# Take-out robot for injection moulding presses

**Who and why**
- Small moulding shops that buy add-on equipment from our catalogue.
- An operator now lifts each moulding and sprue out by hand. The robot reaches into the open mould from above and lays them on a conveyor behind the press.

**Work to be done**
- Payload: 6 kg with gripper, centred 100 mm from the wrist's pivot.
- The wrist turns the tool 90°, from facing the floor to facing the moving platen.
- The pivot travels from 500 mm below the fixed platen's top to 200 mm above it, in 0.6 s.
- Demoulding travel: 500 mm in 0.7 s, starting with the pivot no more than 320 mm from the middle of the robot's foot.
- Set-down up to 850 mm behind the press's centreline, reached in 0.9 s.
- Repeatability: 0.3 mm.
- Duty: three shifts, one cycle every 20 s.

**Limits**
- Mass 350 kg; highest point 3.0 m above the press's base.
- Supply: 230 V, 2 kW; air at 6 bar.
- Hall: 10 to 40 °C, dust and oil mist.

**Safety**
- The arm must not fall when power fails.
- Mechanical stops catch a runaway at full speed; an inspection afterwards is acceptable.
- Two-channel stop circuit from the press, and a two-channel "mould may close" signal back. The guard is cleared 620 mm behind the centreline.

**Fits the press**
- Platen top: 650 mm wide, 781 mm above the base.
- Four M16 holes, 170 mm apart along the press, in rows 61 mm to the operator's side and 124 mm to the rear of the centreline. Two 12 mm pins, 190 mm either side of it.
- Two M8 holes in the base, 386 mm behind the centreline, at 0 and 80 mm from the foot's middle toward the clamp.

**Business**
- 300 a year.
- Works cost: 12,000 dollars at most.

# The design

**1. What 6 kg at 100 mm asks**

- At rest the load turns the wrist with 6 × 9.81 × 0.1 = 5.9 N·m. I limit the upright axis to 15 m/s², so an upward start asks 6 × 24.8 × 0.1, about 15 N·m. That sizes the wrist.
- I set top speeds of 2 m/s (traverse), 1.4 m/s (demoulding) and 3 m/s (entry). With ramps of 10, 10 and 15 m/s², the brief's strokes take 0.63, 0.50 and 0.43 s.
- I give the axes 1,000, 600 and 800 mm of travel, with 10 mm more before each buffer.

**2. A beam that overhangs the rear, with no leg**

- A leg under the beam's rear end would make it stiffer, but it would have to be set and levelled on every customer's floor. A swinging picker is cheaper, but it sets down on one arc only.
- So a 1,360 mm beam stands on the platen and overhangs its foot by 928 mm. The arm works from 20 mm past the press's centreline to 980 mm behind it.
- With the axes run back, the centre of mass lies about 250 mm behind the foot's rear edge. At rest, tipping is 292 × 9.81 × 0.25 = 0.72 kN·m, which pulls about 1.2 kN in each of the two M16 bolts on the operator's side.

**3. The beam is also the electrical cabinet**

- A separate cabinet would need floor space, a second housing and more cable. The beam has to be hollow anyway, so its three bays take the filter, contactors, 24 V supply, three amplifiers and interface board.
- It is sand-cast in iron: side walls of 10 to 12 mm, a deck 24 mm thick under the rails and 1.2° of draft. A weldment would need many plates, welds and stress relief for each beam; 300 castings a year share one pattern. This serves the cost aim.
- The 350 kg limit allows iron where nothing moves. The moving structure is aluminium.

**4. A closed box against the arm's twist**

- At full depth the tool face hangs 1,211 mm below the cantilever's middle, so 100 N sideways twists the cantilever with 121 N·m.
- An open section, with an 8 mm web and two flanges 32 × 22 mm, has J = (2 × 32 × 22³ + 180 × 8³)/3 = 0.26 × 10⁶ mm⁴.
- A box 49 mm deep and 180 mm high with 7 to 8 mm walls has about 3.5 × 10⁶ mm⁴. Over 810 mm that is about 115 kN·m/rad, and the tool gives 1.3 mm. I take the box, cast in A356 round a core.
- Two size 15 rails lie 160 mm apart on its front.

**5. A one-piece arm, with its motor left behind**

- A telescopic arm needs less headroom, but also a second rail and belt. The one-piece arm tops out at 2,374 mm, under the 3.0 m limit, so it wins on cost.
- The arm is a 60 mm square 6063 extrusion with 6 mm walls, 12 mm behind the rail.
- Its belt is fixed at both ends of the arm and loops round a pulley on the X carriage. The motor and gearbox, about 6 kg, therefore don't ride on the arm.

**6. Three drives from two motor sizes**

Thrust is motor torque × ratio × 0.94 / radius; the peak is three times the rated value.

| Axis | Motor, ratio | Wheel | Rated / peak |
|---|---|---|---|
| Traverse Z | 2.4 N·m, 5:1 | 25-tooth pinion, module 2 | 451 / 1,353 N |
| Demoulding X | 1.27 N·m, 7:1 | 32-tooth pulley | 328 / 984 N |
| Entry Y | 2.4 N·m, 4:1 | 32-tooth pulley | 354 / 1,063 N |

- Z moves about 82 kg with its rotor, so 10 m/s² takes 820 N. X moves about 40 kg and takes 400 N.
- Y holds 20.6 × 9.81 = 202 N all the time. With four strokes in 20 s, its effective load is about 228 N.
- The Y brake needs 202 × 0.0255 / 4 = 1.3 N·m and has 4.
- Z runs on a fixed rack, which needs no tensioning. X and Y use 32 mm toothed belts, whose motors can stay off the moving part.
- Z has two size 20 rails, 170 mm apart. With the arm fully out, its weight, the X carriage and the payload put about 0.9 kN on each block of the outer rail, and the cantilever's own weight adds to it. Y has one size 25 rail with two blocks.

**7. Air for a wrist with two positions**

- A servo wrist would add a motor, an amplifier and a cable for positions nobody asked for. A piston with a rack on its rod does the job and serves the cost aim.
- At 6 bar on a 15 mm pitch radius, a 40 mm piston gives 11.3 N·m, too little. A 50 mm piston gives 17.7 N·m, or 15.9 N·m after a tenth is lost to friction.
- A hydraulic shock absorber sets each end of the swing.

**8. Stops for a runaway**

Elastomer buffers need no power. The energy is that of the moving mass, the rotor, and the thrust (on Y also the weight) over the buffer's stroke:

- Z: 152 + 13 + 22 = 187 J on two buffers rated 164 J together, 260 J in an emergency.
- X: 33 + 6 + 14 = 53 J, against 48 and 87 J.
- Y: 93 + 19 + 23 = 135 J, against 112 and 165 J.

Steel strike plates, 40 × 38 × 6 mm, spread the blow on the carriage plates' narrower edges on Z and Y.

**9. Cables, hoses and the stop circuit**

- Mains, stop circuit, bus and signals plug into two boxes on a sheet upright. They climb with the air hose through a 54 mm conduit into the beam.
- An energy chain feeds the Z carriage. Two free conduits go on to the X carriage and the arm.
- A stop cuts the valves' coil supply and vents the wrist's line. After the stop ramp, two contactors drop and the Y brake closes.
- Venting the whole line would also starve the vacuum generators, which drops the moulding. So the exhaust valve sits behind the filter regulator, and a branch between the two feeds the generators and their valves, at the cost of a second 8 mm hose through the chain. That hose stays under pressure after a stop; for service, a lockable hand valve ahead of the regulator vents both hoses.
- "Mould may close" needs a switch that sees its cam (arm up, or past the guard) and, separately, the amplifiers' encoder positions.

**10. Making 300 a year**

- Beam, cantilever and junction boxes: sand-cast, then milled. Heavy bosses are cored out or chilled.
- Carriage plates, housings, arm head and foot: milled from 6061-T6.
- Covers, tray, upright and cable box: laser-cut and folded where needed.
- Pinion and wrist shaft: teeth hobbed. Rack and the wrist's rack rod: teeth milled. Rollers and axles: turned.
- Bought: rails, motors, gearboxes, belts, chain, valves, connectors, buffers.

**11. Assembly and service**

1. Fit the rails and rack to the beam against their milled shoulders.
2. Add the Z carriage with its drive, then the end plates and buffers.
3. Build the cantilever with the X carriage and belt; dowel it to the Z carriage.
4. Build the wrist, screw it to the arm, raise the arm into its blocks from below, then fit the head, Y drive and belt.
5. Add chain and cables. The electrical panels, built on the bench, go in through the beam's windows.
6. Fit tray, screens, covers and upright.
7. Lift the robot by two M16 eye bolts, with Z and X run back and strapped there, as neither has a brake. Its centre of mass lies behind the foot, so the hoist must carry it until all four platen bolts are tight. Then take the eye bolts out, or the Z carriage will hit them.

In service, each of the beam's covers comes off with six screws, the X belt is tensioned at the cantilever's tip and the Y belt at the arm's top.

**12. Check against the brief**

- Payload and 90° turn: met at rest, 15.9 against 5.9 N·m. An upward start at 15 m/s² asks about 15 N·m, a thin margin, gone below 5.6 bar at the piston; to be tested with the vacuum generators drawing air. If it fails, a ramp of 10 m/s² asks 11.9 N·m and the stroke still takes 0.53 s.
- Pivot travel: met; 575 mm below the platen's top to 225 mm above.
- Demoulding: met; 600 mm, with the pivot starting 284 mm from the foot's middle.
- Set-down: met; 980 mm.
- Stroke times: to be tested. The ramps and speeds above meet them, but the motors then turn at 3,700 to 4,500 rpm, where their peak torque is to be confirmed.
- Repeatability: to be tested. The rack has 0.12 mm of play, so positions are approached from one side.
- Duty: motor load met, with effective loads of 228 of 354 N on Y, 164 of 451 N on Z and 95 of 328 N on X; life of belts and guides to be worked out and tested.
- Mass: estimated at 292 kg; to be weighed.
- Height: met for the arm, 2,384 mm at its buffer; the conduit's bow is to be tested.
- Supply: 230 V and 6 bar met; 2 kW to be tested. Before losses Z peaks at 820 × 2 = 1.6 kW, Y at 574 × 3 = 1.7 kW and X at 400 × 1.4 = 0.6 kW, so no two axes may ramp at once.
- Hall conditions: gaskets and a filter fan are fitted; to be tested, once the cabinet's heat at 40 °C is worked out.
- Arm held without power: met at rest, with three times the torque needed; catching it in motion is to be tested.
- Runaway: to be tested. By calculation the buffers stay within their emergency ratings, above the normal ones; the guides and the cast stop have little in reserve.
- Stop and mould signals: two channels each; to be tested.
- Press interfaces: met; foot at 781 mm, M16 holes 170 mm apart in rows 61 and 124 mm from the centreline, pins 190 mm either side of it, base holes 386 mm behind it.
- Volume: the processes suit 300 a year.
- Works cost: not costed yet; this must be done before release. The cast beam-cabinet, air wrist and one-piece arm serve it.

Weak spots that stay open:

- The tool is soft sideways: 1.3 mm per 100 N from the cantilever's twist alone, plus the arm's bending. It needs time to settle, and the traverse leaves 0.27 s of its 0.9 s; if that is too short, the box must be deeper.
- A full-speed Y crash may load two guide blocks to about their static rating, and an X crash may bring the cast stop near yield locally. Both loads have to be worked out from the buffers' force curves; if they are too high, the blocks and the stop must grow. Guides, buffers and stop are inspected afterwards.
- The castings' heavy bosses may hold voids; the first ones are cut open, and any voids mean new cores or chills.

design.py (build123d, millimetres) builds the pieces and their assembly, and ends with product, the parts list, where each made piece names the folder of its shop programs. Its other words: bodies: what moves as one, the first standing still; joins: how the copies of a body hold; joints: a tree, each at 0 in the pose drawn; stops: copies that meet at the end of a range; loops: pins that close a linkage; couples: gears, screws, belts and cables; followers: pushed along until they touch; cables: drawn only; order: each copy with the way it comes from, and how far; show: about six seconds of the product at work; stands: false if it is held, hung or bolted down; mounted: what a wall, door or bench holds; hosted: borne by the machine named in part_of; part_of: the larger machine; carries: the load of its use; yearly: how many are made in a year; spec: the ratings, loads, sizes and flows of such a product; drives: what moves each axis; tools: tool points with their payload. Part 1 of 5:

FILE: design.py
"""Take-out robot for an injection moulding press: three servo axes and a pneumatic wrist, 6 kg.

The traverse (Z) runs along y, the demoulding axis (X) along x, the entry axis (Y) is upright.
The floor, z = 0, is the top of the press's base. Each piece is built around the datum of its link.
"""

import math
from dataclasses import dataclass, replace
from functools import cache

from build123d import *


RIGHT, LEFT, BACK, FRONT, UP, DOWN = (1, 0, 0), (-1, 0, 0), (0, 1, 0), (0, -1, 0), (0, 0, 1), (0, 0, -1)
BOTH = (-1, 1)

# Axes, measured from the pose as drawn. The controller keeps within the ranges; the buffers stand a run-out beyond them.
Z_RANGE, X_RANGE, Y_RANGE, C_RANGE, RUN_OUT = (-811, 189), (-550, 50), (0, 800), (0, 90), 10
Z_ENDS, X_ENDS, Y_ENDS = ((low - RUN_OUT, high + RUN_OUT) for low, high in (Z_RANGE, X_RANGE, Y_RANGE))
DECK_HEIGHT = 1228  # rail seats over the press's base
Z_PLACE, X_PLACE, ARM_DROP = -205, 816, 968
PAYLOAD, PAYLOAD_REACH, AIR_BAR = 6, 100, 6  # gripper and moulding, their centre's distance from the wrist's pivot
LEAD_IN = 0.5
GASKET, GASKET_FREE = 2, 3  # foam, squeezed by a third

# Elastomer buffers, which stop a runaway at the drive's full speed; joules: rated, and in an emergency
Z_BUFFER = dict(d=40, length=35, stroke=16, m=8, joules=(82, 130))
X_BUFFER = dict(d=34, length=30, stroke=14, m=6, joules=(48, 87))
Y_BUFFER = dict(d=43, length=38, stroke=18, m=8, joules=(112, 165))
BUFFER_STUD = 8
STRIKE, STRIKE_OFFSET, STRIKE_SCREW = (40, 38, 6), 5, 12  # steel faces for the buffers of Z and Y, on the carriage plates' edges
Z_STACK, Y_STACK = (buffer["length"] + STRIKE[2] for buffer in (Z_BUFFER, Y_BUFFER))

# Profile rails (ISO 12090 sizes 20, 15 and 25) and their ball blocks
RAIL_PITCH = 60
Z_RAIL = dict(width=20, height=17.5, length=1340, holes=22, hole=6, sink=9.5, grip=9)
X_RAIL = dict(width=15, height=15, length=840, holes=14, hole=4.5, sink=7.5, grip=9.7)
Y_RAIL = dict(width=23, height=22, length=1110, holes=19, hole=7, sink=11, grip=13)
Z_BLOCK = dict(height=30, width=44, length=77, under=4.6, across=32, along=36)
X_BLOCK = dict(height=24, width=34, length=61, under=4.3, across=26, along=26)
Y_BLOCK = dict(height=36, width=46, length=84, under=5.5, across=57, along=45, flange=(70, 12))
GUIDE_SHOULDER, GUIDE_PIN, PIN_PROUD = (4, 2.5), (6, 20), 5  # rails lie against a milled shoulder, their blocks against pins

# Beam: datum on the rail seats, in the middle of the width
NEAR, FAR, HALF = -1180, 180, 120
BELLY, KNEE, TIP_BELLY = -300, -810, -232
BELLY_BEVEL = (36, 24)
LIP, LEDGE, LEDGE_UNDER = 126, -136, -44
PEDESTAL_NEAR, FOOT, FOOT_FLANGE = -252, -447, 30
PRESS_AXIS = (PEDESTAL_NEAR + FAR) / 2  # the pedestal stands in the middle of the platen; the arm works to 20 beyond it
CAST_DRAFT, CAST_RADIUS, CAST_STOCK, END_STOCK = 1.2, 4, 3, 4
WALL, DECK, BULKHEAD, END_WALL = 12, 24, 10, 28
PANEL_DEPTH, PANEL_TOP, RIB_HEIGHT = 12, -58, 44
PANELS = ((-1150, -270), (-230, 150))
BULKHEADS, CABLE_WINDOW = (-719, -258), (130, 150)
BOLT_POCKETS, BLIND_POCKET, POCKET_Z, POCKET_WEB = ((-215, -95), (-75, 70)), (90, 150), (-306, -414), 16
BOLT_X, BOLT_Y, BOLT_SEAT = 85, (-160, 25), (60, 56, 30, 11)  # seat: length, reach, height, radius
FOOT_DOWELS = [(0, PRESS_AXIS + side * 190) for side in BOTH]
LIFTING_X, LIFTING_Y, LIFTING_THREAD, LIFTING_BOSS = 35, (-560, -400), (16, 28), (40, 30)  # two eye bolts DIN 580, astride the centre of mass with Z and X run back
LEDGE_HOLES = [(-127.5, y) for y in (-1050, -780, -420, -140, 100)]  # hold the casting while it is milled
LEDGE_NOTCH = (20, 26, 6)  # sinks the fixture's screws: reach, length, depth
WEB_HOLES = [(y, -360) for y in (-190, -120, -45, 40)]  # hold it on its side
NEAR_BAND, FAR_BAND = -88, -50
END_BOSS = (34, 42, 10, -135)  # width, height, proud, z
END_BOSS_HOLLOW = (20, 28)  # cored out from inside, for an even wall: width, height
FAR_PANEL = (190, -62, -410, 8)  # width, top, bottom, depth
TROUGH_HALF, TROUGH_FLOOR, SHOULDER_HEIGHT, RAIL_X = 66, -12, 3, 85
CHAIN_OPENING = (96, 40, -611)  # width, length, y
CHAIN_LANES = ((-36, 11), (-22, 11), (-8, 11), (2, 4), (10, 8), (21, 8), (41, 4), (32, 8))  # x and diameter: Z, X and Y motor, arm switch, valves, air, zone switch, air for the vacuum
BELLY_GROOVE = (160, 16, -1040, 5)  # length, width, y, depth
RISER_Y, RISER_PAD, RISER_PAD_Z = -670, (120, 100), -297
BOSS_X, BOSS_D = 86, 22
COVERS = ((-248, 162), (-709, -268), (-1168, -729))
COVER_TOP, COVER_RISE, COVER_SHEET, COVER_LAP = -50, 42, 2, 16
COVER_X = -HALF - GASKET  # their inner face
NEAR_PLATE, EAR, EAR_TOP, NOTCH_HALF, PLATE_RIGHT, END_SCREW_SINK = 30, 15, 55, 64, 118, 8  # above the deck the end plates step back to their ears
BUFFER_X, BUFFER_Z, EAR_THREAD_X = 80, (40, 33), -110  # the far buffers lie beyond the rails, low enough to bulge under the cantilever
ZONE_CAM, GUARD_REACH = (12, 390, 10), 620  # the zone switch sees it once the arm is outside the press's guard
SWITCH_LENGTH, SWITCH_GAP = 55, 2

# Rack and pinion of the traverse
MODULE, PINION_TEETH, BACKLASH = 2, 25, 0.12
RACK_SIDE, RACK_TEETH, RACK_BOLT, RACK_LEAD = 24, 172, 13, 135
RACK_PITCH = math.pi * MODULE
RACK_LENGTH = RACK_TEETH * RACK_PITCH
PINION_R = MODULE * PINION_TEETH / 2
PINION_FACE, HUB_D = 26, 34

# Tray and screens
TRAY_OUT, TRAY_NEAR, TRAY_FAR, TRAY_TOP, TRAY_SHEET = -306, -1222, 227, 52, 2
TRAY_NEAR_END, TRAY_FAR_END, TRAY_DRAIN = -124, 160, (-195, -1191)
SCREEN, SCREEN_LOW, SCREEN_TOP, NEAR_SCREEN_END, FAR_SCREEN_END = 5, -30, 322, -153, 150
FAR_PLATE = TRAY_FAR - TRAY_SHEET - SCREEN - FAR  # the far screen and the tray's end lie against it
BUFFER_SEATS = (NEAR - NEAR_PLATE + EAR, FAR + FAR_PLATE - EAR)

# What stands on the covers
VENT, VENT_CUT, VENT_SCREW = 124, 100, 55
VENTS = ((46, -137), (-820, -146))
AIR_UNIT, AIR_HOLES = (-455, -160), ((-125, 0), (189, 0), (96, 40), (64, 63))  # hose in, hose out, exhaust valve's cable, hose for the vacuum
SOCKET_WIDTH, SOCKET_DEPTH, SOCKET_CUT, SOCKET_SCREW = 43, 28, (35, 14), (16, 5)  # heavy-duty connectors; cut-out and screws: across, and in from the flange's ends
SIZE_6B, SIZE_10B, SIZE_16B = 80, 93, 113  # their flanges' lengths
COVER_SOCKETS, SOCKET_Z = (-945, -1000, -1055, -1110), -140

# Inside the cabinet
GEAR_PLATE, GEAR_Z = 4, -153
AMPLIFIER_PLATE, SUPPLY_PLATE, BOARD_PLATE = (-43, 360, 170), (-470, 350, 170), (-850, 190, 122)  # y, length, height
AMPLIFIER, RESISTOR, FILTER, SUPPLY = (52, 136, 140), (40, 130, 26), (58, 110, 50), (50, 124, 112)  # width, height, depth
CONTACTOR, RELAY, TERMINALS = (45, 72, 84), (23, 100, 104), (62, 72, 48)
AMPLIFIER_Y, RESISTOR_Y = (-165, -100, -35), 60
MOTOR_ROW, BUS_ROW, CONTROL_ROW, LINK_ROW, MAINS_ROW = -54, -27, 0, 27, 54  # an amplifier's terminal blocks
FILTER_Y, TERMINALS_Y, SUPPLY_Y, RELAY_Y, CONTACTOR_Y = -612, -546, -484, -438, (-396, -346)
HAT_RAIL, HAT_RAIL_Y = (268, 35, 27, 7.5, 1), -446  # EN 60715 TH 35-7.5: length, width, back, height, sheet
EARTH_BOSS_Y, EARTH_STUD_Y, EARTH_STUD_Z, EARTH_LUG = -680, (-205, -610, -902), -205, (10, 20, 0.8)  # lug: across, reach, sheet
BOARD, BOARD_CORNER, STANDOFF = (140, 90, 1.6), 2, 10
BOARD_HOLES = [(x, y) for x in (-65, 0, 65) for y in (-40, 40)]
BOARD_SOCKETS = {"24 V in": (-51, 35), "zone, air": (-34, 35), "arm switch": (-15, 35), "valve terminal": (18, 35), "press": (-33, -35), "safety relay": (19, -35), "fan": (53, 35),
                 "conveyor": (48, -35), "amplifiers": (39, 35)}

# Upright with the two junction boxes
UPRIGHT_Y, UPRIGHT_TOP, UPRIGHT_SHEET = -450, -357, 3
UPRIGHT_X, UPRIGHT_WAIST, UPRIGHT_RETURN, UPRIGHT_TAB = (-111, 114), -28, 45, (40, 54)
UPRIGHT_SLOT = 3  # takes up the platen's height over the base
JUNCTION, JUNCTION_X, JUNCTION_Z, JUNCTION_CORNER, JUNCTION_SHEET = (200, 166, 92), 6, (-662, -988), 8, 2
JUNCTION_RIM, JUNCTION_POST = JUNCTION[2] - JUNCTION_SHEET - GASKET, (90, 73, 9)  # post: its screw's place, and its reach beyond that
JUNCTION_WALL, JUNCTION_STOCK, JUNCTION_BOSS, SPOT_FACE = 6, 2, (20, -50, 14, 16), 2  # boss: x, y, across, top
JUNCTION_SOCKETS, RISER_X = (-62, 52), -52
JUNCTION_SIZES = ((SIZE_6B, SIZE_16B), (SIZE_10B, SIZE_16B))  # mains and stop circuit; fieldbus and signals
RISER_D, HIGH_CONDUIT_D, LOW_CONDUIT_D, FITTING_LENGTH, FITTING_FLANGE = 54, 46, 36, 55, 5
AIR_INLET_Z, AIR_INLET_THREAD = -947, 16
RISER_HOLE, RISER_FACE, JUNCTION_EARTH, CABLE_LANE, HOSE_LANE = 60, 68, (0, -55), -72, 69

# Energy chain, as it lies: a short lower run, a half turn in eight steps, the upper run
LINK_PITCH, LINK_HEIGHT, LINK_WIDTH, LINK_SIDE, LINK_BAR, LINK_PIN = 50, 40, 112, 4.3, (26, 4), 12
CHAIN_START, CHAIN_RADIUS, LOWER_LINKS, LOOP_STEPS, UPPER_LINKS, ANCHOR_LENGTH = -710, 125, 4, 8, 11, 46
LINK_ANGLES = [0] * LOWER_LINKS + [180 * k / LOOP_STEPS for k in range(1, LOOP_STEPS)] + [180] * UPPER_LINKS
CHAIN_PINS = [(CHAIN_START, TROUGH_FLOOR + LINK_HEIGHT / 2 + 0.5)]
for angle in map(math.radians, LINK_ANGLES):
    CHAIN_PINS.append((CHAIN_PINS[-1][0] - LINK_PITCH * math.cos(angle), CHAIN_PINS[-1][1] + LINK_PITCH * math.sin(angle)))

# Servo drives: motors with an 80 flange (spigot 70, bolt circle 90, shaft 19), gearboxes with spigot 60, bolt circle 70, shaft 20 x 40
MOTOR_SIDE, MOTOR_SPIGOT, MOTOR_CIRCLE, MOTOR_SHAFT, MOTOR_FLANGE = 80, 70, 90, 19, 10
MOTOR_BODY, BRAKE_LENGTH, ENCODER_LENGTH, PLUG_OFFSET, PLUG_LENGTH = 108, 36, 36, 58, 44
GEARBOX_D, GEARBOX_SPIGOT, GEARBOX_CIRCLE, ADAPTER = 80, 60, 70, (90, 50)
LONG_GEARBOX, SHORT_GEARBOX, DRIVE_WALL = 120, 70, 8
SHAFT_D, SHAFT_COLLAR, SHAFT_END, KEY = 20, 4, 40, (6, 28)  # parallel key DIN 6885 A 6x6x28
WHEEL_END, WASHER_D, WASHER_T, KEYWAY_TOP = 48, 28, 4, 12.8
Z_RATIO, X_RATIO, Y_RATIO = 5, 7, 4

# Toothed belts HTD 5M, 32 wide; drawn without their teeth
BELT_PITCH, BELT_WIDTH, BELT_BACK, PULLEY_TEETH = 5, 32, 1.6, 32
PULLEY_D, GROOVE_R, GROOVE_DEPTH = 49.8, 1.6, 2.2
PULLEY_FACE, PULLEY_FLANGE = 35, (56, 2)
PULLEY_TOP, BELT_LEVEL = WHEEL_END - PULLEY_FACE, WHEEL_END - PULLEY_FACE / 2  # under the gearbox's face
BELT_TURN = BELT_PITCH * PULLEY_TEETH
Y_IDLER_D, IDLER_WIDTH, IDLER_RIM, IDLER_GAP, IDLER_PLAY = 40, 38, (3, 2), 3.5, 0.15
IDLER_BEARING, WRIST_BEARING = (12, 28, 8, 17.1), (20, 37, 9, 28.2)  # 6001 and 6904: bore, outside, width, inner ring
BEARING_GRIP = 0.02  # of the seats on the outer rings, N7
CLAMP, CLAMP_TEETH, CLAMP_SCREW, CLAMP_CAP, CLAMP_PULL = (62, 54, 13), 12, (20, 21.5), 6, (10, 5.4)

# Z carriage: datum on the plate's top, in the planes of the beam's middle and the arm's axis
Z_PLATE_X, Z_PLATE, Z_BLOCK_Y = (-118, 110), 20, (-88, 115)
Z_PLATE_Y, Z_STRIKE_LEVEL = [seat - side * Z_STACK - Z_PLACE - end for seat, side, end in zip(BUFFER_SEATS, BOTH, Z_ENDS)], -7
Z_DRIVE_AT, Z_LOBE_R, Z_LOBE_POCKET = (-159, Z_BLOCK_Y[0]), 50, 86
ZONE_SWITCH_AT, ZONE_LOBE = (118, -60), (130, 28)
Z_PLATE_TOP = Z_BLOCK["height"] + Z_PLATE
RACK_BACK = Z_DRIVE_AT[0] + PINION_R - MODULE + RACK_SIDE  # the beam's shoulder for it, which sets the mesh
STAND_X, STAND_Y, STAND_SHEET, STAND_FLANGE = (-75, 24), (-126, 0), 3, 26
BOX_X, BOX_Y, BOX_TONGUE, BOX_HEIGHT, BOX_SHEET, LID_SKIRT = (-78, 62), (-150, 42), -215, 56, 2, 20
BOX_FLOOR = CHAIN_PINS[-1][1] - LINK_HEIGHT / 2 - 0.5 - Z_PLATE_TOP
BOX_TOP = BOX_FLOOR + BOX_HEIGHT
HIGH_FITTING_AT, LOW_FITTING_AT = (-42, -62), (-14, 8)
Z_CABLE_HOLE, X_CABLE_HOLE, ZONE_CABLE_HOLE, GROMMET_HOLE = (-52, -30), (-56, BOX_FLOOR + 26), (42, ZONE_SWITCH_AT[1]), 20

# Cantilever, on the same datum
X_LEVEL, X_DEPTH, X_RAIL_Z, X_RAIL_START = 99, 180, 80, 65
X_SEAT, WEB_Y, WEB, X_FLANGE, X_RIM = 105, 157, 8, 22, (196, 187)
X_BOX, X_BOX_WALL, X_BOX_END = (137, 186), 7, 12  # the closed section behind the belt, which bears the arm's twist
X_WINDOWS, X_WINDOW = range(-40, 811, 170), (60, 26)  # its core's prints, behind the belt
X_ROOT, X_TIP, TIP_WALL, BELT_NOTCH = -110, 906, 24, 42
X_FOOT, X_FOOT_Y, X_FOOT_T = (-110, 56), 37, 18
FOOT_SCREW_X, FOOT_SCREW_Y, FOOT_RIBS, FOOT_RIB = (-90, -26, 38), (50, 90), (-58, 6), (14, 68)  # rib: thick, high
GUSSET = (110.5, 150, 200, -20)  # shoulder, heel and toe in x; depth
BACK_RIBS = (-64, 156)
DRIVE_BAY, DRIVE_BAY_LOW, DRIVE_BAY_FRONT, BAY_WALL = (-222, -104), 60, 60, 10
X_DRIVE_X, SMALL_BOSS, STOP_BOSS_D = -164, (39, 129, 22), 30
SMALL_BOSS_PROUD, SMALL_BOSS_HOLLOW = 16, 12  # cored out from the box, for an even wall
STOP_FLAT = 7  # milled off the inner stop's boss, so that it takes the buffer's nose
FORK, FORK_Y, FORK_POCKET, FORK_AXLE, FORK_TAKE_UP, FORK_SCREW = (72, 90), (72, 157), (63, 68), 34, 5, (130, 34)

# X carriage: datum on the arm's axis, level with the cantilever's middle
X_PLATE = 15
X_PLATE_BACK = X_SEAT - X_BLOCK["height"]
X_PLATE_FRONT = X_PLATE_BACK - X_PLATE
X_PLATE_X, X_PLATE_HALF, X_PLATE_TOP, X_PLATE_LOW = (-183, 37), 98, 123, -132
X_EARS, TONGUE = (-96, -40), (-245, 27)
FORK_NOTCH = (X_TIP - X_PLACE - X_ENDS[1] - X_BUFFER["stroke"] - 4, FORK[1] / 2 + 3)  # floor and half height: it passes the tension fork with the outer buffer pressed home
X_BLOCK_X, Y_BLOCK_Z, X_CLAMP_X = (-146, -16), (80, -80), -212
Y_PIN_OFFSET = 24  # along the blocks, from their middles
BELT_Y = X_PLATE_BACK + BELT_BACK + PULLEY_D / 2
DOG, DOG_AT, DOG_BUFFER_Y = (30, 28, 48), (-39, -43), 113  # the buffers bulge clear of the cantilever's box
X_STOPS = [X_PLACE + DOG_AT[0] + end + side * (DOG[0] / 2 + X_BUFFER["length"]) for end, side in zip(X_ENDS, BOTH)]
Y_DRIVE_X, Y_HOUSING_X, Y_HOUSING_HALF, Y_HOUSING_POCKET = -110, (-155, -92, -50), 62, (-143, 33)
Y_HOUSING_SCREW, AXLE_POST, AXLE_PILOT = ((-138, -101), 53), 20, 6
BRACKET_X, BRACKET_Z, BRACKET_DEPTH, BRACKET_SHEET, BRACKET_SKIRT = (-92, -26), (100, 200), 86, 4, 68
BRACKET_FITTING, BRACKET_WINDOW = (-56, 132), (-60, 160)
ARM_SWITCH_AT, CAM = (-23, 26), (10, 100, 4)

# Arm: datum in the middle of the profile's lower end
ARM_SIDE, ARM_WALL, RAIL_WALL, VOID_BEVEL, ARM_GROOVE = 60, 6, 12, 10, (12, 5, 2)
ARM_HALF = ARM_SIDE / 2
ARM_LENGTH = ARM_DROP + X_PLATE_TOP + Y_STACK - Y_ENDS[0]
Y_RAIL_START, CORNER_SCREW = 10, 23.5
ARM_PLATE, ARM_PLATE_LEFT = 14, -46
Y_BUFFER_AT, LUG, LUG_END, HEAD_LUG_LEFT = (4, X_PLATE_BACK), 20, 101, -22  # the buffers bulge clear of the rail and the conduit bracket
FOOT_LUG_TOP = ARM_DROP + X_PLATE_LOW - Y_STACK - Y_ENDS[1]
Y_BELT_X = -ARM_HALF - CLAMP[2]
Y_IDLER_X, Y_IDLER_Z = Y_BELT_X - BELT_BACK - Y_IDLER_D / 2, (PULLEY_D + Y_IDLER_D) / 2 + BELT_BACK
Y_TAKE_UP = 10
Y_CLAMP_Z = (CLAMP[0] / 2, ARM_LENGTH - Y_TAKE_UP - CLAMP[0] / 2)
FOOT_BLOCK, FOOT_SPIGOT, SPIGOT_PLAY, SPIGOT_RELIEF = 47, 40, 0.5, (20, 1.5)  # the relief clears the tip of a rail screw
VALVE_COVER_X, VALVE_COVER_Z, VALVE_COVER_SHEET = (4, 78), (90, 692), 1.5
HOLDER_Z, HOLDER_OUT, HOLDER_BORE, HOLDER_BAR = (697, 747), 112, (76, 40), (16, -12)
VALVES, VALVES_Z, EJECTOR, EJECTOR_Z = (44, 110, 34), 470, (20, 60, 30), (200, 310)

# Wrist: a 50 piston whose rod is the rack. It goes down to turn the tool face from the floor to the moving platen
WRIST_MODULE, WRIST_TEETH, WRIST_BACKLASH, ROD_PITCH_X = 1.5, 20, 0.1, 3
WRIST_R = WRIST_MODULE * WRIST_TEETH / 2
PIVOT, STROKE = (ROD_PITCH_X + WRIST_R, -203), math.radians(C_RANGE[1]) * WRIST_R
BORE, CYLINDER, CYLINDER_FLOOR, CAP_LENGTH, CAP_RIM = 50, 63, 10, 10, (54, 2)
SEAL_CORD, SEAL_GROOVE, ROD_SEAL = 2.5, (45.8, 3.3), (19.4, 2.6)
CYLINDER_LOW = -FOOT_BLOCK - CYLINDER
CHAMBER_LOW, CHAMBER_TOP = CYLINDER_LOW + CYLINDER_FLOOR, -FOOT_BLOCK - CAP_LENGTH
SPARE_STROKE, PISTON_BOSS = 0.7, (38, 3.8)  # the tool plate lands on its shock absorber before the piston bottoms
PISTON_LENGTH = round(CHAMBER_TOP - CHAMBER_LOW - STROKE - 2 * SPARE_STROKE, 1)
PISTON_LOW = CHAMBER_TOP - SPARE_STROKE - PISTON_LENGTH
ROD_D, ROD_END, ROD_SPIGOT, ROD_GAPS = 16, -14, (10, 5), (-2, 7)
SPIGOT_SEAL, SPIGOT_SEAL_ROOM = (6.5, 1.5), 1.15  # shuts the way past the piston's screw
MAGNET = (45, PISTON_BOSS[0] + 0.1, 3)  # a ring round the piston's upper boss: outside, bore, height
PORT_Y, PORT_Z = -14, (CHAMBER_LOW + (SPARE_STROKE + PISTON_BOSS[1]) / 2, CHAMBER_TOP - (SPARE_STROKE + PISTON_BOSS[1]) / 2)
NOSE_HALF, NOSE_TOP, NOSE_R, NOSE_BLEND, GEAR_ROOM, GEAR_FACE, NIPPLE_Z = 18, 24, 23.5, 6.5, 34, 14, 34
SHOCK, SHOCK_NUT, SHOCK_THREAD = (12, 50, 10.5, 2.5), (14, 4), 46  # M12 x 1, length, the nose's diameter and length; the nut's flats and height
PLUNGER, PLUNGER_STROKE = (7, 14, 3), 6  # across, its guide in the side-load adapter, its collar
SHOCK_LEVER, SHOCK_Y = 36, (0, 17)  # the plate meets each plunger 10 from its end, 9 degrees before the stop
SHIM, BEARING_FLOAT = (28, 1), 0.3  # a shim at one bearing and a wave spring at the other; neither touches its collar
CHEEK, CHEEK_R, SQUARE, CHEEK_WASHER = 9, 22, 14, (20, 5.5, 3.5)
TOOL_BACK, TOOL_PLATE, TOOL_THREADS, TOOL_PORTS = 30, (62, 96, 10), (22, 23), 9
TOOL_PINS = ((-20, 6), (20, 5))  # place and diameter: unlike, so that a gripper fits one way only

# The links, and the drives on them
BEAM = Pos(0, 0, DECK_HEIGHT)
Z_CARRIAGE = BEAM * Pos(0, Z_PLACE, Z_PLATE_TOP)
X_CARRIAGE = Z_CARRIAGE * Pos(X_PLACE, 0, X_LEVEL)
ARM = X_CARRIAGE * Pos(0, 0, -ARM_DROP)
WRIST = ARM * Pos(PIVOT[0], 0, PIVOT[1]) * Rot(0, -90, 0)  # the tool face lies toward its -x
Z_DRIVE = Pos(*Z_DRIVE_AT, 0) * Rot(0, 0, 90)
X_DRIVE = Pos(X_DRIVE_X, BELT_Y, X_LEVEL + BELT_LEVEL)
Y_DRIVE = Pos(Y_DRIVE_X, -BELT_LEVEL, 0) * Rot(90, 0, 0)
DRIVES = (Z_CARRIAGE * Z_DRIVE, Z_CARRIAGE * X_DRIVE, X_CARRIAGE * Y_DRIVE)
GEARBOX_LENGTHS = (LONG_GEARBOX, LONG_GEARBOX, SHORT_GEARBOX)
MOTORS = [drive * Pos(0, 0, length + ADAPTER[1]) for drive, length in zip(DRIVES, GEARBOX_LENGTHS)]
ENCODERS = [motor * Pos(0, 0, MOTOR_BODY + brake) for motor, brake in zip(MOTORS, (0, 0, BRAKE_LENGTH))]
PLUGS = [encoder * Pos(PLUG_OFFSET, 0, 0) for encoder in ENCODERS]
X_IDLER = Pos(X_TIP + FORK_AXLE, BELT_Y, X_LEVEL)
Y_IDLERS = [Pos(Y_IDLER_X, 0, side * Y_IDLER_Z) * Rot(90, 0, 0) for side in BOTH]
IDLERS = [Z_CARRIAGE * X_IDLER] + [X_CARRIAGE * place for place in Y_IDLERS]

PITCH = {3: 0.5, 4: 0.7, 5: 0.8, 6: 1, 8: 1.25, 10: 1.5, 12: 1.75, 16: 2}
CLEARANCE = {3: 3.4, 4: 4.5, 5: 5.5, 6: 6.6, 8: 9, 16: 17.5}
COUNTERBORE = {4: 8, 5: 9.5, 6: 11, 8: 15}
HEADS = {  # across, high, key
    "ISO4762": {3: (5.5, 3, 2.5), 4: (7, 4, 3), 5: (8.5, 5, 4), 6: (10, 6, 5), 8: (13, 8, 6)},
    "ISO7380": {4: (7.6, 2.2, 2.5), 5: (9.5, 2.75, 3), 6: (10.5, 3.3, 4)},
}
CLINCH = {4: (5.4, 7.9), 5: (6.4, 8.7)}  # self-clinching nuts: the sheet's hole, across
DRILL_POINT = 140


def spot(point, way, across=None):
    """A place on a face: z points out of the work."""
    return Location(Plane(point, x_dir=across or (BACK if way[0] else RIGHT), z_dir=way))


def spots(way, points):
    return [spot(point, way) for point in points]


def corners(a, b):
    return [(i * a, j * b) for i in BOTH for j in BOTH]


def row(count, pitch, middle=0):
    return [middle + (k - (count - 1) / 2) * pitch for k in range(count)]


def belly(y):
    """Height of the beam's underside."""
    return BELLY + max(KNEE - y, 0) * (TIP_BELLY - BELLY) / (KNEE - NEAR + END_STOCK)


@dataclass(frozen=True)
class Screws:
    """Screws of one job: each place is under a head, and grip is what it clamps before its thread begins.

    Those on the carriages, the arm and the shafts go in with medium threadlocker.
    """

    name: str
    m: int
    length: float
    grip: float
    places: list
    standard: str = "ISO4762"

    def on(self, *frames):
        return replace(self, places=[frame * place for frame in frames for place in self.places])


def deeper(places, depth):
    return [place * Pos(0, 0, -depth) for place in places]


def behind(screws, sheet=0):
    """The places of their nuts."""
    return [place * Rot(180, 0, 0) for place in deeper(screws.places, screws.grip + sheet)]


def pattern(name, m, length, grip, points, z=0, standard="ISO4762"):
    """Screws of a unit in its own coordinates, heads up."""
    return Screws(name, m, length, grip, [Pos(x, y, z) for x, y in points], standard)


def rail_screws(name, m, length, rail):
    return pattern(name, m, length, rail["grip"], [(x, 0) for x in row(rail["holes"], RAIL_PITCH)], rail["grip"])


def block_screws(name, m, length, grip, block):
    return pattern(name, m, length, grip, corners(block["along"] / 2, block["across"] / 2), block["height"] + grip)


def fitting_screws(name, d, length):
    return pattern(name, 4, length, FITTING_FLANGE, corners(d / 2 + 1, d / 2 + 1), FITTING_FLANGE)


def lug_screws(name, unit, length=8):
    return pattern(name, 4, length, 3, [(0, side * (unit[1] / 2 + 7)) for side in BOTH], 3)


def on_gear_plate(y):
    return spot((BOSS_X - GEAR_PLATE, y, GEAR_Z), LEFT, FRONT)


def on_covers(y, z):
    return spot((COVER_X - COVER_SHEET, y, z), LEFT, FRONT)


def socket_holes(length):
    return pattern("Socket screw", 4, 10, 4, corners(SOCKET_SCREW[0], length / 2 - SOCKET_SCREW[1]), 4)


def cover_screw_points(near, far):
    inset = COVER_LAP / 2
    along = (near + 0.25 * (far - near), near + 0.75 * (far - near))
    return [*[(y, COVER_TOP - inset) for y in along], *[(y, belly(y) + COVER_RISE + inset) for y in along],
            *[(y, (COVER_TOP + belly(y) + COVER_RISE) / 2) for y in (near + inset, far - inset)]]


# Places and screws on the beam
Z_RAILS = [spot((side * RAIL_X, (NEAR + FAR) / 2, 0), UP, BACK) for side in BOTH]
RACK_START = Z_PLACE + Z_DRIVE_AT[1] + RACK_PITCH / 4 - (RACK_LEAD + 0.5) * RACK_PITCH  # a gap faces the pinion's tooth
RACK_PLACE = spot((Z_DRIVE_AT[0] + PINION_R, RACK_START, 0), UP, BACK)
END_BUFFERS = [spot((side * BUFFER_X, y, z), way) for y, z, way in zip(BUFFER_SEATS, BUFFER_Z, (BACK, FRONT)) for side in BOTH]
ZONE_CAM_PLACE = Pos(ZONE_SWITCH_AT[0], PRESS_AXIS - GUARD_REACH + ZONE_SWITCH_AT[1] - ZONE_CAM[1] / 2, 0)
LIFTING_PLACES = [Pos(LIFTING_X, y, TROUGH_FLOOR) for y in LIFTING_Y]
LINKS = [Pos(0, *pin) * Rot(-angle, 0, 0) for pin, angle in zip(CHAIN_PINS, LINK_ANGLES)]
FIXED_ANCHOR, MOVING_ANCHOR = Pos(0, *CHAIN_PINS[0]), Pos(0, CHAIN_PINS[-1][0] - Z_PLACE, CHAIN_PINS[-1][1] - Z_PLATE_TOP)
VENT_PLACES, AIR_UNIT_PLACE = [on_covers(*p) for p in VENTS], on_covers(*AIR_UNIT)
COVER_SOCKET_PLACES = [on_covers(y, SOCKET_Z) for y in COVER_SOCKETS]
JUNCTIONS = [spot((JUNCTION_X, UPRIGHT_Y, z), FRONT) for z in JUNCTION_Z]
SOCKETS_ON_JUNCTION = [Pos(x, 0, JUNCTION[2]) for x in JUNCTION_SOCKETS]
JUNCTION_SOCKET_PLACES = [box * place for box in JUNCTIONS for place in SOCKETS_ON_JUNCTION]
JUNCTION_SOCKET_SIZES = [size for sizes in JUNCTION_SIZES for size in sizes]
RISER_HOLES = [spot((RISER_X, side * (JUNCTION[1] / 2 - SPOT_FACE), JUNCTION[2] / 2), (0, side, 0)) for side in BOTH]
AIR_INLET = spot((SPOT_FACE - JUNCTION[0] / 2, AIR_INLET_Z - JUNCTION_Z[1], JUNCTION[2] / 2), LEFT)
JUNCTION_STUD = spot((*JUNCTION_EARTH, JUNCTION[2] - JUNCTION_SHEET), DOWN, BACK)
EARTH_STUDS = [spot((COVER_X, y, EARTH_STUD_Z), RIGHT, UP) for y in EARTH_STUD_Y] + [JUNCTIONS[0] * JUNCTION_STUD]
EARTH_BOSS, JUNCTION_EARTH_BOSS = spot((BOSS_X, EARTH_BOSS_Y, GEAR_Z), LEFT, UP), spot((*JUNCTION_BOSS[:2], JUNCTION_BOSS[3]), UP, BACK)
EARTH_BOSSES = [EARTH_BOSS, JUNCTIONS[0] * JUNCTION_EARTH_BOSS]
RISER_PLACE = spot((0, RISER_Y, RISER_PAD_Z), DOWN)
BOARD_PLACE = on_gear_plate(BOARD_PLATE[0]) * Pos(0, 0, STANDOFF - GEAR_PLATE)
STANDOFFS = [on_gear_plate(BOARD_PLATE[0]) * Pos(x, y, -GEAR_PLATE) for x, y in BOARD_HOLES]
SCREEN_X = TRAY_OUT + TRAY_SHEET
SPACER_POINTS = [(side * BUFFER_X, 6) for side in BOTH]

PLATEN_BOLTS = Screws("Platen bolt", 16, 60, FOOT_FLANGE + 3, spots(UP, [(side * BOLT_X, y, FOOT + FOOT_FLANGE + 3) for side in BOTH for y in BOLT_Y]), "ISO4017")
Z_RAIL_SCREWS = rail_screws("Z rail screw", 5, 20, Z_RAIL).on(*Z_RAILS)
RACK_HOLES = pattern("Rack screw", 6, 30, 17, [(x, -RACK_BOLT) for x in row(9, 125, RACK_LENGTH / 2)], 17)
RACK_SCREWS = RACK_HOLES.on(RACK_PLACE)
ZONE_CAM_HOLES = pattern("Zone cam screw", 4, 12, 5.5, [(0, y) for y in row(3, 150)], 5.5)
ZONE_CAM_SCREWS = ZONE_CAM_HOLES.on(ZONE_CAM_PLACE)
NEAR_PLATE_SCREWS = Screws("Near plate screw", 8, 35, NEAR_PLATE - END_SCREW_SINK, spots(FRONT, [(x, NEAR - NEAR_PLATE + END_SCREW_SINK, z) for x, z in ((-86, -20), (0, -66), (86, -20))]))
FAR_PLATE_SCREWS = Screws("Far plate screw", 8, 45, FAR_PLATE - END_SCREW_SINK, spots(BACK, [(x, FAR + FAR_PLATE - END_SCREW_SINK, z) for x, z in ((-86, -12), (0, -27), (86, -12))]))
COVER_SCREW_SETS = [Screws("Cover screw", 5, 10, COVER_SHEET + GASKET, [on_covers(*p) for p in cover_screw_points(*span)], "ISO7380") for span in COVERS]
COVER_SCREWS = replace(COVER_SCREW_SETS[0], places=[place for screws in COVER_SCREW_SETS for place in screws.places])
GEAR_PLATE_SCREW_SETS = [pattern("Gear plate screw", 5, 12, GEAR_PLATE, corners(length / 2 - 10, height / 2 - 10)).on(on_gear_plate(y))
                         for y, length, height in (AMPLIFIER_PLATE, SUPPLY_PLATE, BOARD_PLATE)]
GEAR_PLATE_SCREWS = replace(GEAR_PLATE_SCREW_SETS[0], places=[place for screws in GEAR_PLATE_SCREW_SETS for place in screws.places])
AMPLIFIER_SCREWS = lug_screws("Amplifier screw", AMPLIFIER).on(*map(on_gear_plate, AMPLIFIER_Y))
RESISTOR_SCREWS = lug_screws("Resistor screw", RESISTOR).on(on_gear_plate(RESISTOR_Y))
FILTER_SCREWS = lug_screws("Filter screw", FILTER).on(on_gear_plate(FILTER_Y))
HAT_RAIL_HOLES = pattern("Hat rail screw", 4, 6, HAT_RAIL[4], [(x, 0) for x in row(3, 125)], HAT_RAIL[4], "ISO7380")
HAT_RAIL_SCREWS = HAT_RAIL_HOLES.on(on_gear_plate(HAT_RAIL_Y))
EARTH_HOLE = pattern("Earth screw", 5, 10, EARTH_LUG[2], [(0, 0)], EARTH_LUG[2])
EARTH_SCREWS = EARTH_HOLE.on(*EARTH_BOSSES)
BOARD_HOLE_SCREWS = pattern("Board screw", 3, 6, BOARD[2], BOARD_HOLES, BOARD[2])
BOARD_SCREWS = BOARD_HOLE_SCREWS.on(BOARD_PLACE)
VENT_HOLES = pattern("Vent screw", 4, 10, 4, corners(VENT_SCREW, VENT_SCREW), 4, "ISO7380")
AIR_UNIT_HOLES = pattern("Air unit screw", 4, 8, 3, [(side * 44, 24) for side in BOTH], 3)
VENT_SCREWS, AIR_UNIT_SCREWS = VENT_HOLES.on(*VENT_PLACES), AIR_UNIT_HOLES.on(AIR_UNIT_PLACE)
COVER_SOCKET_SCREWS = socket_holes(SIZE_6B).on(*COVER_SOCKET_PLACES)
SOCKET_SCREWS = replace(COVER_SOCKET_SCREWS, places=COVER_SOCKET_SCREWS.places + [socket * place for socket, size in zip(JUNCTION_SOCKET_PLACES, JUNCTION_SOCKET_SIZES) for place in socket_holes(size).places])
RISER_SCREWS = fitting_screws("Riser screw", RISER_D, 10).on(RISER_PLACE)
TRAY_SCREWS = Screws("Tray screw", 5, 12, TRAY_SHEET, spots(DOWN, [(LEDGE + 7, y, LEDGE_UNDER - TRAY_SHEET) for y in row(5, 320, (NEAR + FAR) / 2)]), "ISO7380")
LONG_SCREEN_SCREWS = Screws("Screen screw", 5, 16, TRAY_SHEET + SCREEN, spots(LEFT, [(TRAY_OUT, y, -2) for y in row(5, 340, (TRAY_NEAR + TRAY_FAR) / 2)]), "ISO7380")
NEAR_SCREEN_SCREWS = replace(LONG_SCREEN_SCREWS, places=spots(FRONT, [(x, TRAY_NEAR, z) for x, z in ((-166, 26), (-184, -4))]))
FAR_SCREEN_SCREWS = replace(LONG_SCREEN_SCREWS, places=spots(BACK, [(x, TRAY_FAR, z) for x, z in ((-264, -2), (136, 38))]))
SCREEN_SCREWS = replace(LONG_SCREEN_SCREWS, places=LONG_SCREEN_SCREWS.places + NEAR_SCREEN_SCREWS.places + FAR_SCREEN_SCREWS.places)
SPACER_SCREWS = Screws("Spacer screw", 6, 20, TRAY_SHEET + SCREEN, spots(BACK, [(x, TRAY_FAR, z) for x, z in SPACER_POINTS]))
UPRIGHT_SCREWS = Screws("Upright screw", 6, 12, UPRIGHT_SHEET, spots(FRONT, [(0, PEDESTAL_NEAR - UPRIGHT_SHEET, UPRIGHT_TOP + z) for z in (18, 36)]))
BASE_HOLES = pattern("Base screw", 8, 16, UPRIGHT_SHEET, [(x, UPRIGHT_Y + 28) for x in (0, 80)], UPRIGHT_SHEET - DECK_HEIGHT)  # the press's own two screws are left out
JUNCTION_HOLES = Screws("Junction screw", 5, 12, UPRIGHT_SHEET, spots(DOWN, [(x, y, -UPRIGHT_SHEET) for x, y in corners(*JUNCTION_POST[:2])]), "ISO7380")
JUNCTION_LID_HOLES = pattern("Junction lid screw", 5, 12, JUNCTION_SHEET + GASKET, corners(*JUNCTION_POST[:2]), JUNCTION[2], "ISO7380")
JUNCTION_SCREWS, JUNCTION_LID_SCREWS = JUNCTION_HOLES.on(*JUNCTIONS), JUNCTION_LID_HOLES.on(*JUNCTIONS)
FIXED_ANCHOR_HOLES = pattern("Chain screw", 5, 10, 4.5, [(side * 30, ANCHOR_LENGTH - 10) for side in BOTH], 4 - LINK_HEIGHT / 2, "ISO7380")
FIXED_ANCHOR_SCREWS = FIXED_ANCHOR_HOLES.on(FIXED_ANCHOR)

# On a drive, from the gearbox's face and the motor's
GEARBOX_SCREWS = Screws("Gearbox screw", 6, 16, DRIVE_WALL, spots(DOWN, [(x, y, -DRIVE_WALL) for x, y in corners(*[GEARBOX_CIRCLE / 8**0.5] * 2)]), "ISO7380")  # low heads, clear of the belts
MOTOR_SCREWS = pattern("Motor screw", 6, 20, MOTOR_FLANGE, corners(*[MOTOR_CIRCLE / 8**0.5] * 2), MOTOR_FLANGE)
HUB_SCREW = Screws("Hub screw", 5, 12, 4.75, [spot((14.5, 4, -17), BACK)])
SHAFT_SCREW = Screws("Shaft screw", 6, 25, WASHER_T + WHEEL_END - SHAFT_END, spots(DOWN, [(0, 0, -WHEEL_END - WASHER_T)]))

# On the Z carriage
Z_BLOCKS = [spot((side * RAIL_X, y, -Z_PLATE_TOP), UP, BACK) for side in BOTH for y in Z_BLOCK_Y]
Z_PINS = spots(DOWN, [(-RAIL_X - (Z_BLOCK["width"] + GUIDE_PIN[0]) / 2, y, -Z_PLATE) for y in Z_BLOCK_Y])
ZONE_SWITCH, ZONE_SWITCH_SEAT = spot((*ZONE_SWITCH_AT, ZONE_CAM[2] + SWITCH_GAP - Z_PLATE_TOP), DOWN), Pos(*ZONE_SWITCH_AT, 0)
X_RAILS = [spot((X_RAIL_START + X_RAIL["length"] / 2, X_SEAT, X_LEVEL + side * X_RAIL_Z), FRONT) for side in BOTH]
Z_BLOCK_HOLES = block_screws("Z block screw", 5, 20, 14, Z_BLOCK)
Z_BLOCK_SCREWS = Z_BLOCK_HOLES.on(*Z_BLOCKS)
Z_STRIKES = [spot((side * BUFFER_X, y, Z_STRIKE_LEVEL), (0, end, 0), (end, 0, 0)) for y, end in zip(Z_PLATE_Y, BOTH) for side in BOTH]
STRIKE_HOLES = pattern("Z strike screw", 4, 10, 3.5, [(side * STRIKE_SCREW, 0) for side in BOTH], 3.5, "ISO7380")
Z_STRIKE_SCREWS = STRIKE_HOLES.on(*Z_STRIKES)
X_RAIL_SCREWS = rail_screws("X rail screw", 4, 20, X_RAIL).on(*X_RAILS)
FOOT_SCREW_Z = X_FOOT_T - 3
FOOT_SCREWS = Screws("Cantilever screw", 8, 30, FOOT_SCREW_Z, spots(UP, [(x, y, FOOT_SCREW_Z) for x in FOOT_SCREW_X for y in FOOT_SCREW_Y]))
CANTILEVER_DOWELS = [Pos(x, sum(FOOT_SCREW_Y) / 2, 0) for x in FOOT_RIBS]
FORK_SCREWS = Screws("Fork screw", 6, 80, FORK[0] - 6.5, spots(RIGHT, [(X_TIP + FORK[0] - 6.5, FORK_SCREW[0], X_LEVEL + side * FORK_SCREW[1]) for side in BOTH]))
X_TENSION_SCREWS = Screws("X tension screw", 5, 40, FORK[0] - 6 - FORK_AXLE - IDLER_BEARING[0] / 2,
                          spots(RIGHT, [(X_TIP + FORK[0] - 6, BELT_Y, X_LEVEL + side * FORK_SCREW[1]) for side in BOTH]))
STAND_SCREWS = Screws("Stand screw", 6, 16, STAND_SHEET, spots(UP, [(STAND_X[1] + 14, y, STAND_SHEET) for y in (-100, -25)] + [(-45, STAND_Y[0] + 17, STAND_SHEET)]))
BOX_SCREWS = Screws("Box screw", 5, 8, BOX_SHEET, spots(UP, [(STAND_X[1] - 17, y, BOX_FLOOR) for y in (-90, -22)]), "ISO7380")
MOVING_ANCHOR_SCREWS = replace(FIXED_ANCHOR_HOLES, name="Anchor screw", length=16, grip=FIXED_ANCHOR_HOLES.grip + BOX_SHEET).on(MOVING_ANCHOR)

LID_SCREWS = Screws("Lid screw", 4, 8, BOX_SHEET, [spot((x + side * BOX_SHEET, y, BOX_TOP - 11), (side, 0, 0)) for x, side in zip(BOX_X, BOTH) for y in (-120, 15)], "ISO7380")
HIGH_FITTING, LOW_FITTING = Pos(*HIGH_FITTING_AT, BOX_TOP + BOX_SHEET), Pos(*LOW_FITTING_AT, BOX_TOP + BOX_SHEET)
LID_FITTING_SCREWS = Screws("Lid fitting screw", 4, 10, FITTING_FLANGE, fitting_screws("", HIGH_CONDUIT_D, 8).on(HIGH_FITTING).places + fitting_screws("", LOW_CONDUIT_D, 8).on(LOW_FITTING).places)
GROMMETS = [Pos(*Z_CABLE_HOLE, BOX_FLOOR - BOX_SHEET / 2), spot((X_CABLE_HOLE[0], BOX_Y[1] - BOX_SHEET / 2, X_CABLE_HOLE[1]), BACK), Pos(*ZONE_CABLE_HOLE, BOX_FLOOR - BOX_SHEET / 2)]

# On the X carriage
X_BLOCKS = [spot((x, X_SEAT, side * X_RAIL_Z), FRONT) for x in X_BLOCK_X for side in BOTH]
Y_BLOCKS = [spot((0, ARM_HALF, z), BACK, UP) for z in Y_BLOCK_Z]
X_PINS = spots(FRONT, [(x, X_PLATE_FRONT, (X_BLOCK["width"] + GUIDE_PIN[0]) / 2 - X_RAIL_Z) for x in X_BLOCK_X])  # stand out behind
Y_PINS = spots(FRONT, [(-(Y_BLOCK["flange"][0] + GUIDE_PIN[0]) / 2, X_PLATE_FRONT, z + side * Y_PIN_OFFSET) for z in Y_BLOCK_Z for side in BOTH])  # stand out in front
X_BLOCK_HOLES = block_screws("X block screw", 4, 14, 10, X_BLOCK)
X_BLOCK_SCREWS = X_BLOCK_HOLES.on(*X_BLOCKS)
Y_BLOCK_HOLES = Screws("Y block screw", 6, 25, Y_BLOCK["flange"][1],
                       spots(DOWN, [(x, y, Y_BLOCK["height"] - Y_BLOCK["flange"][1]) for x, y in corners(Y_BLOCK["along"] / 2, Y_BLOCK["across"] / 2)]))
Y_BLOCK_SCREWS = Y_BLOCK_HOLES.on(*Y_BLOCKS)
X_CLAMP = spot((X_CLAMP_X, X_PLATE_BACK + BELT_BACK + CLAMP[2], 0), FRONT)
X_CLAMP_SCREWS = pattern("X clamp screw", 5, 25, X_PLATE + 0.1, corners(*CLAMP_SCREW), CLAMP[2] + BELT_BACK + X_PLATE).on(X_CLAMP)
DOG_SCREWS = Screws("Dog screw", 6, 20, 8, spots(FRONT, [(DOG_AT[0] + side * 7.5, X_PLATE_BACK - 8, DOG_AT[1]) for side in BOTH]))
DOG_BUFFERS = [spot((DOG_AT[0] + side * DOG[0] / 2, DOG_BUFFER_Y, DOG_AT[1]), (side, 0, 0)) for side in BOTH]
Y_STRIKES = [spot((Y_BUFFER_AT[0], Y_BUFFER_AT[1] - STRIKE_OFFSET, z), *ways) for z, ways in ((X_PLATE_TOP, (UP, RIGHT)), (X_PLATE_LOW, (DOWN, LEFT)))]
Y_STRIKE_SCREWS = replace(STRIKE_HOLES, name="Y strike screw").on(*Y_STRIKES)
Y_HOUSING_SCREWS = Screws("Y housing screw", 6, 50, 38, spots(FRONT, [(x, X_PLATE_FRONT - 38, side * Y_HOUSING_SCREW[1]) for x in Y_HOUSING_SCREW[0] for side in BOTH]))
BRACKET_SCREWS = Screws("Bracket screw", 5, 16, BRACKET_SHEET, spots(BACK, [(x, X_PLATE_BACK + BRACKET_SHEET, X_PLATE_TOP - 11) for x in (-72, -48)]))
CARRIAGE_FITTING = Pos(*BRACKET_FITTING, BRACKET_Z[1])
CARRIAGE_FITTING_SCREWS = fitting_screws("Carriage fitting screw", LOW_CONDUIT_D, 10).on(CARRIAGE_FITTING)
ARM_SWITCH = spot((ARM_SWITCH_AT[0], ARM_HALF + CAM[2] + SWITCH_GAP, ARM_SWITCH_AT[1]), FRONT)
ARM_SWITCH_SEAT = spot((ARM_SWITCH_AT[0], X_PLATE_FRONT, ARM_SWITCH_AT[1]), FRONT, UP)
BRACKET_GROMMET = spot((BRACKET_WINDOW[0], X_PLATE_BACK + BRACKET_SHEET / 2, BRACKET_WINDOW[1]), FRONT)

# On the arm
Y_RAIL_PLACE = spot((0, ARM_HALF, Y_RAIL_START + Y_RAIL["length"] / 2), BACK, UP)
Y_RAIL_SCREWS = rail_screws("Y rail screw", 6, 25, Y_RAIL).on(Y_RAIL_PLACE)
Y_BUFFERS = [spot((*Y_BUFFER_AT, z), way) for z, way in ((ARM_LENGTH, DOWN), (FOOT_LUG_TOP, UP))]
HEAD_SCREWS = pattern("Head screw", 6, 25, 12.5, corners(CORNER_SCREW, CORNER_SCREW), ARM_LENGTH + 12.5)  # class 12.9
SPIGOT_SCREWS = Screws("Spigot screw", 6, 16, ARM_WALL, [spot((ARM_HALF * way[0], ARM_HALF * way[1], z), way) for way in (FRONT, RIGHT) for z in (11, 29)], "ISO7380")
Y_CLAMPS = [spot((-ARM_HALF, 0, z), LEFT, way) for z, way in zip(Y_CLAMP_Z, (DOWN, UP))]
CAP_HOLES = pattern("Y clamp screw", 5, 16, CLAMP_CAP + 0.1, corners(*CLAMP_SCREW), CLAMP[2] + BELT_BACK + CLAMP_CAP)
Y_CLAMP_SCREWS = CAP_HOLES.on(*Y_CLAMPS)
PULL_HOLES = Screws("Belt anchor screw", 5, 25, ARM_PLATE, spots(RIGHT, [(CLAMP[0] / 2 + ARM_PLATE, side * CLAMP_PULL[0], CLAMP_PULL[1]) for side in BOTH]))
BELT_ANCHOR_SCREWS = PULL_HOLES.on(Y_CLAMPS[0])
Y_TENSION_SCREWS = replace(PULL_HOLES, name="Y tension screw", length=35, grip=ARM_PLATE + Y_TAKE_UP).on(Y_CLAMPS[1] * Pos(Y_TAKE_UP, 0, 0))
CAM_PLACE = spot((ARM_SWITCH_AT[0], ARM_HALF, ARM_DROP + ARM_SWITCH_AT[1] - Y_ENDS[1] + CAM[1] / 2 - 15), BACK)
CAM_HOLES = pattern("Cam screw", 4, 6, 1.8, [(0, side * 30) for side in BOTH], 1.8, "ISO7380")
CAM_SCREWS = CAM_HOLES.on(CAM_PLACE)
VALVE_COVER_SCREWS = Screws("Valve cover screw", 4, 6, VALVE_COVER_SHEET, spots(FRONT, [(20, -ARM_HALF - VALVE_COVER_SHEET, z) for z in row(3, 280, sum(VALVE_COVER_Z) / 2)]), "ISO7380")
VALVES_PLACE, EJECTOR_PLACES = spot((ARM_HALF, 0, VALVES_Z), RIGHT), [spot((ARM_HALF, 0, z), RIGHT) for z in EJECTOR_Z]
VALVE_SCREWS = Screws("Valve screw", 4, 10, 3, lug_screws("", VALVES).on(VALVES_PLACE).places + lug_screws("", EJECTOR).on(*EJECTOR_PLACES).places)
HOLDER_MIDDLE = sum(HOLDER_Z) / 2
BAR_SCREWS = Screws("Bar screw", 4, 18, 11, spots(RIGHT, [(ARM_HALF + 11, 6, HOLDER_MIDDLE + side * 12) for side in BOTH]))
HOLDER_SCREWS = Screws("Holder screw", 5, 25, ARM_HALF + HOLDER_BAR[1], spots(FRONT, [(ARM_HALF + 6, -ARM_HALF, HOLDER_MIDDLE + side * 12) for side in BOTH]))
ARM_FITTING = Pos(HOLDER_BORE[0], 0, HOLDER_Z[1])
ARM_FITTING_SCREWS = fitting_screws("Arm fitting screw", HIGH_CONDUIT_D, 12).on(ARM_FITTING)
TIE_SCREWS = pattern("Tie screw", 5, 100, 90, corners(CORNER_SCREW, CORNER_SCREW), CYLINDER_LOW + 90)
PORTS = [spot((ARM_HALF, PORT_Y, z), RIGHT) for z in PORT_Z]
PISTON_PLACE, MAGNET_PLACE = Pos(0, 0, PISTON_LOW), Pos(0, 0, PISTON_LENGTH - PISTON_BOSS[1])
END_SWITCHES = [spot((0, ARM_HALF, PISTON_LOW + MAGNET_PLACE.position.Z + MAGNET[2] / 2 - stroke), BACK) for stroke in (STROKE, 0)]
END_SWITCH_HOLE = pattern("End switch screw", 3, 10, 5.5, [(15, 0)], 5.5)
END_SWITCH_SCREWS = END_SWITCH_HOLE.on(*END_SWITCHES)
PISTON_SCREW = pattern("Piston screw", 6, 20, 6.5, [(0, 0)], ROD_SPIGOT[1] + 6.5)  # 7 N m, 6 kN
SHOCKS = [spot((PIVOT[0] - SHOCK_LEVER, SHOCK_Y[0], PIVOT[1] - TOOL_BACK), DOWN), spot((PIVOT[0] + TOOL_BACK, SHOCK_Y[1], PIVOT[1] + SHOCK_LEVER), RIGHT)]
SHOCK_SEATS = [place * Pos(0, 0, face - TOOL_BACK) for place, face in zip(SHOCKS, (NOSE_R, ARM_HALF - PIVOT[0]))]
PLUNGERS_OUT = (0, PLUNGER_STROKE)
NIPPLE = spot((-ARM_HALF, 0, PIVOT[1] + NIPPLE_Z), LEFT)

# On the wrist
CHEEK_IN = NOSE_HALF + SHIM[1]
CHEEKS = [spot((0, side * (CHEEK_IN + CHEEK / 2), 0), BACK) for side in BOTH]
CHEEK_SCREWS = Screws("Cheek screw", 5, 16, CHEEK_WASHER[2] + 1, [spot((0, side * (CHEEK_IN + CHEEK + CHEEK_WASHER[2]), 0), (0, side, 0)) for side in BOTH], "ISO7380")
TOOL_PLATE_SCREWS = Screws("Tool plate screw", 5, 16, 4.5, spots(LEFT, [(-TOOL_BACK - 4.5, y, z) for y, z in corners(CHEEK_IN + CHEEK / 2, 10)]))
TOOL_FITTINGS = [spot((-TOOL_BACK - TOOL_PLATE[2] / 2, side * TOOL_PLATE[0] / 2, 0), (0, side, 0)) for side in BOTH]


# ---------------------------------------------------------------- features

HOLES = []  # the holes of the piece that was built, for its programs
ON_BASE, FROM_TOP = (Align.CENTER, Align.CENTER, Align.MIN), (Align.CENTER, Align.CENTER, Align.MAX)


def block(x, y, z, mode=Mode.ADD):
    """A box between two values on each axis."""
    with Locations((min(x), min(y), min(z))):
        Box(*(abs(b - a) for a, b in (x, y, z)), align=(Align.MIN,) * 3, mode=mode)


def about(size, middle=0):
    return (middle - size / 2, middle + size / 2)


def barrel(d, z0, z1, mode=Mode.ADD):
    with Locations((0, 0, min(z0, z1))):
        Cylinder(d / 2, abs(z1 - z0), align=ON_BASE, mode=mode)


def outline(points, radius=0):
    """A face through the points, its corners rounded by the radius or by each point's third value."""
    with BuildSketch() as sketch:
        Polygon(*[p[:2] for p in points], align=None)
        for p in points:
            if r := p[2] if len(p) > 2 else radius:
                fillet(sketch.vertices().sort_by_distance((*p[:2], 0))[0], r)
    face = sketch.sketch.face()
    return face if face.normal_at().Z > 0 else -face


def rectangle(u, v, radius=0):
    return outline([(u[0], v[0]), (u[1], v[0]), (u[1], v[1]), (u[0], v[1])], radius)


def prism(face, axis, start, end, mode=Mode.ADD, taper=0):
    """The face, drawn on the other two axes, from start to end along this one."""
    plane = {"x": Plane.YZ.offset(start), "y": Plane.XZ.offset(-start), "z": Plane.XY.offset(start)}[axis]
    along = (end - start) * (-1 if axis == "y" else 1)
    extrude(plane * (face if along > 0 else -face), abs(along), taper=taper, mode=mode)


def dish(face, axis, start, end, taper, radius, mode=Mode.SUBTRACT):
    """A cast pocket, or the sand that forms it: its walls have draft and run into the floor with a radius."""
    with BuildPart() as pocket:
        prism(face, axis, start, end, taper=taper)
        fillet(pocket.faces().sort_by(getattr(Axis, axis.upper()))[-1 if end > start else 0].edges(), radius)
    add(pocket.part, mode=mode)


def turned(points, mode=Mode.ADD):
    """A body of revolution about z through (diameter, z)."""
    revolve(Plane.XZ * outline([(d / 2, z) for d, z in points]), Axis.Z, mode=mode)


def hole(kind, places, d, depth, through=False, **more):
    """A hole from each place inward: "drill", "ream", "flat" (a counterbore), "seat" (bored, with a lead-in) or "tap"."""
    def point(across, z):
        return [(across, -z), (0, -z - across / 2 / math.tan(math.radians(DRILL_POINT / 2)))]

    mouth = [(0, 0), (d + 2 * LEAD_IN, 0), (d, -LEAD_IN)] if kind in ("seat", "ream") else [(0, 0), (d, 0)]
    if through or kind in ("flat", "seat"):
        floor = [(d, -depth), (0, -depth)]
    elif kind == "drill":
        floor = point(d, depth)
    else:
        floor = [(d, -depth), (more["core"], -depth), *point(more["core"], more["drilled"])]
    tool = Solid.revolve(Plane.XZ * outline([(across / 2, z) for across, z in mouth + floor]), 360, Axis.Z)
    with Locations(*places):
        add(tool, mode=Mode.SUBTRACT)
    HOLES.extend(dict(kind=kind, at=p.position, way=Plane(p).z_dir, d=d, depth=depth, through=through, **more) for p in places)


def thread(places, m, depth, through=False, pitch=None):
    pitch = pitch or PITCH[m]
    hole("tap", places, m, depth, through, pitch=pitch, core=math.ceil((m - pitch) * 10 - 1e-6) / 10, drilled=depth + 2 * pitch)


def reamed(places, d, depth, through=False):
    hole("ream", places, d, depth, through, core=d - 0.2, drilled=depth + 1.5)
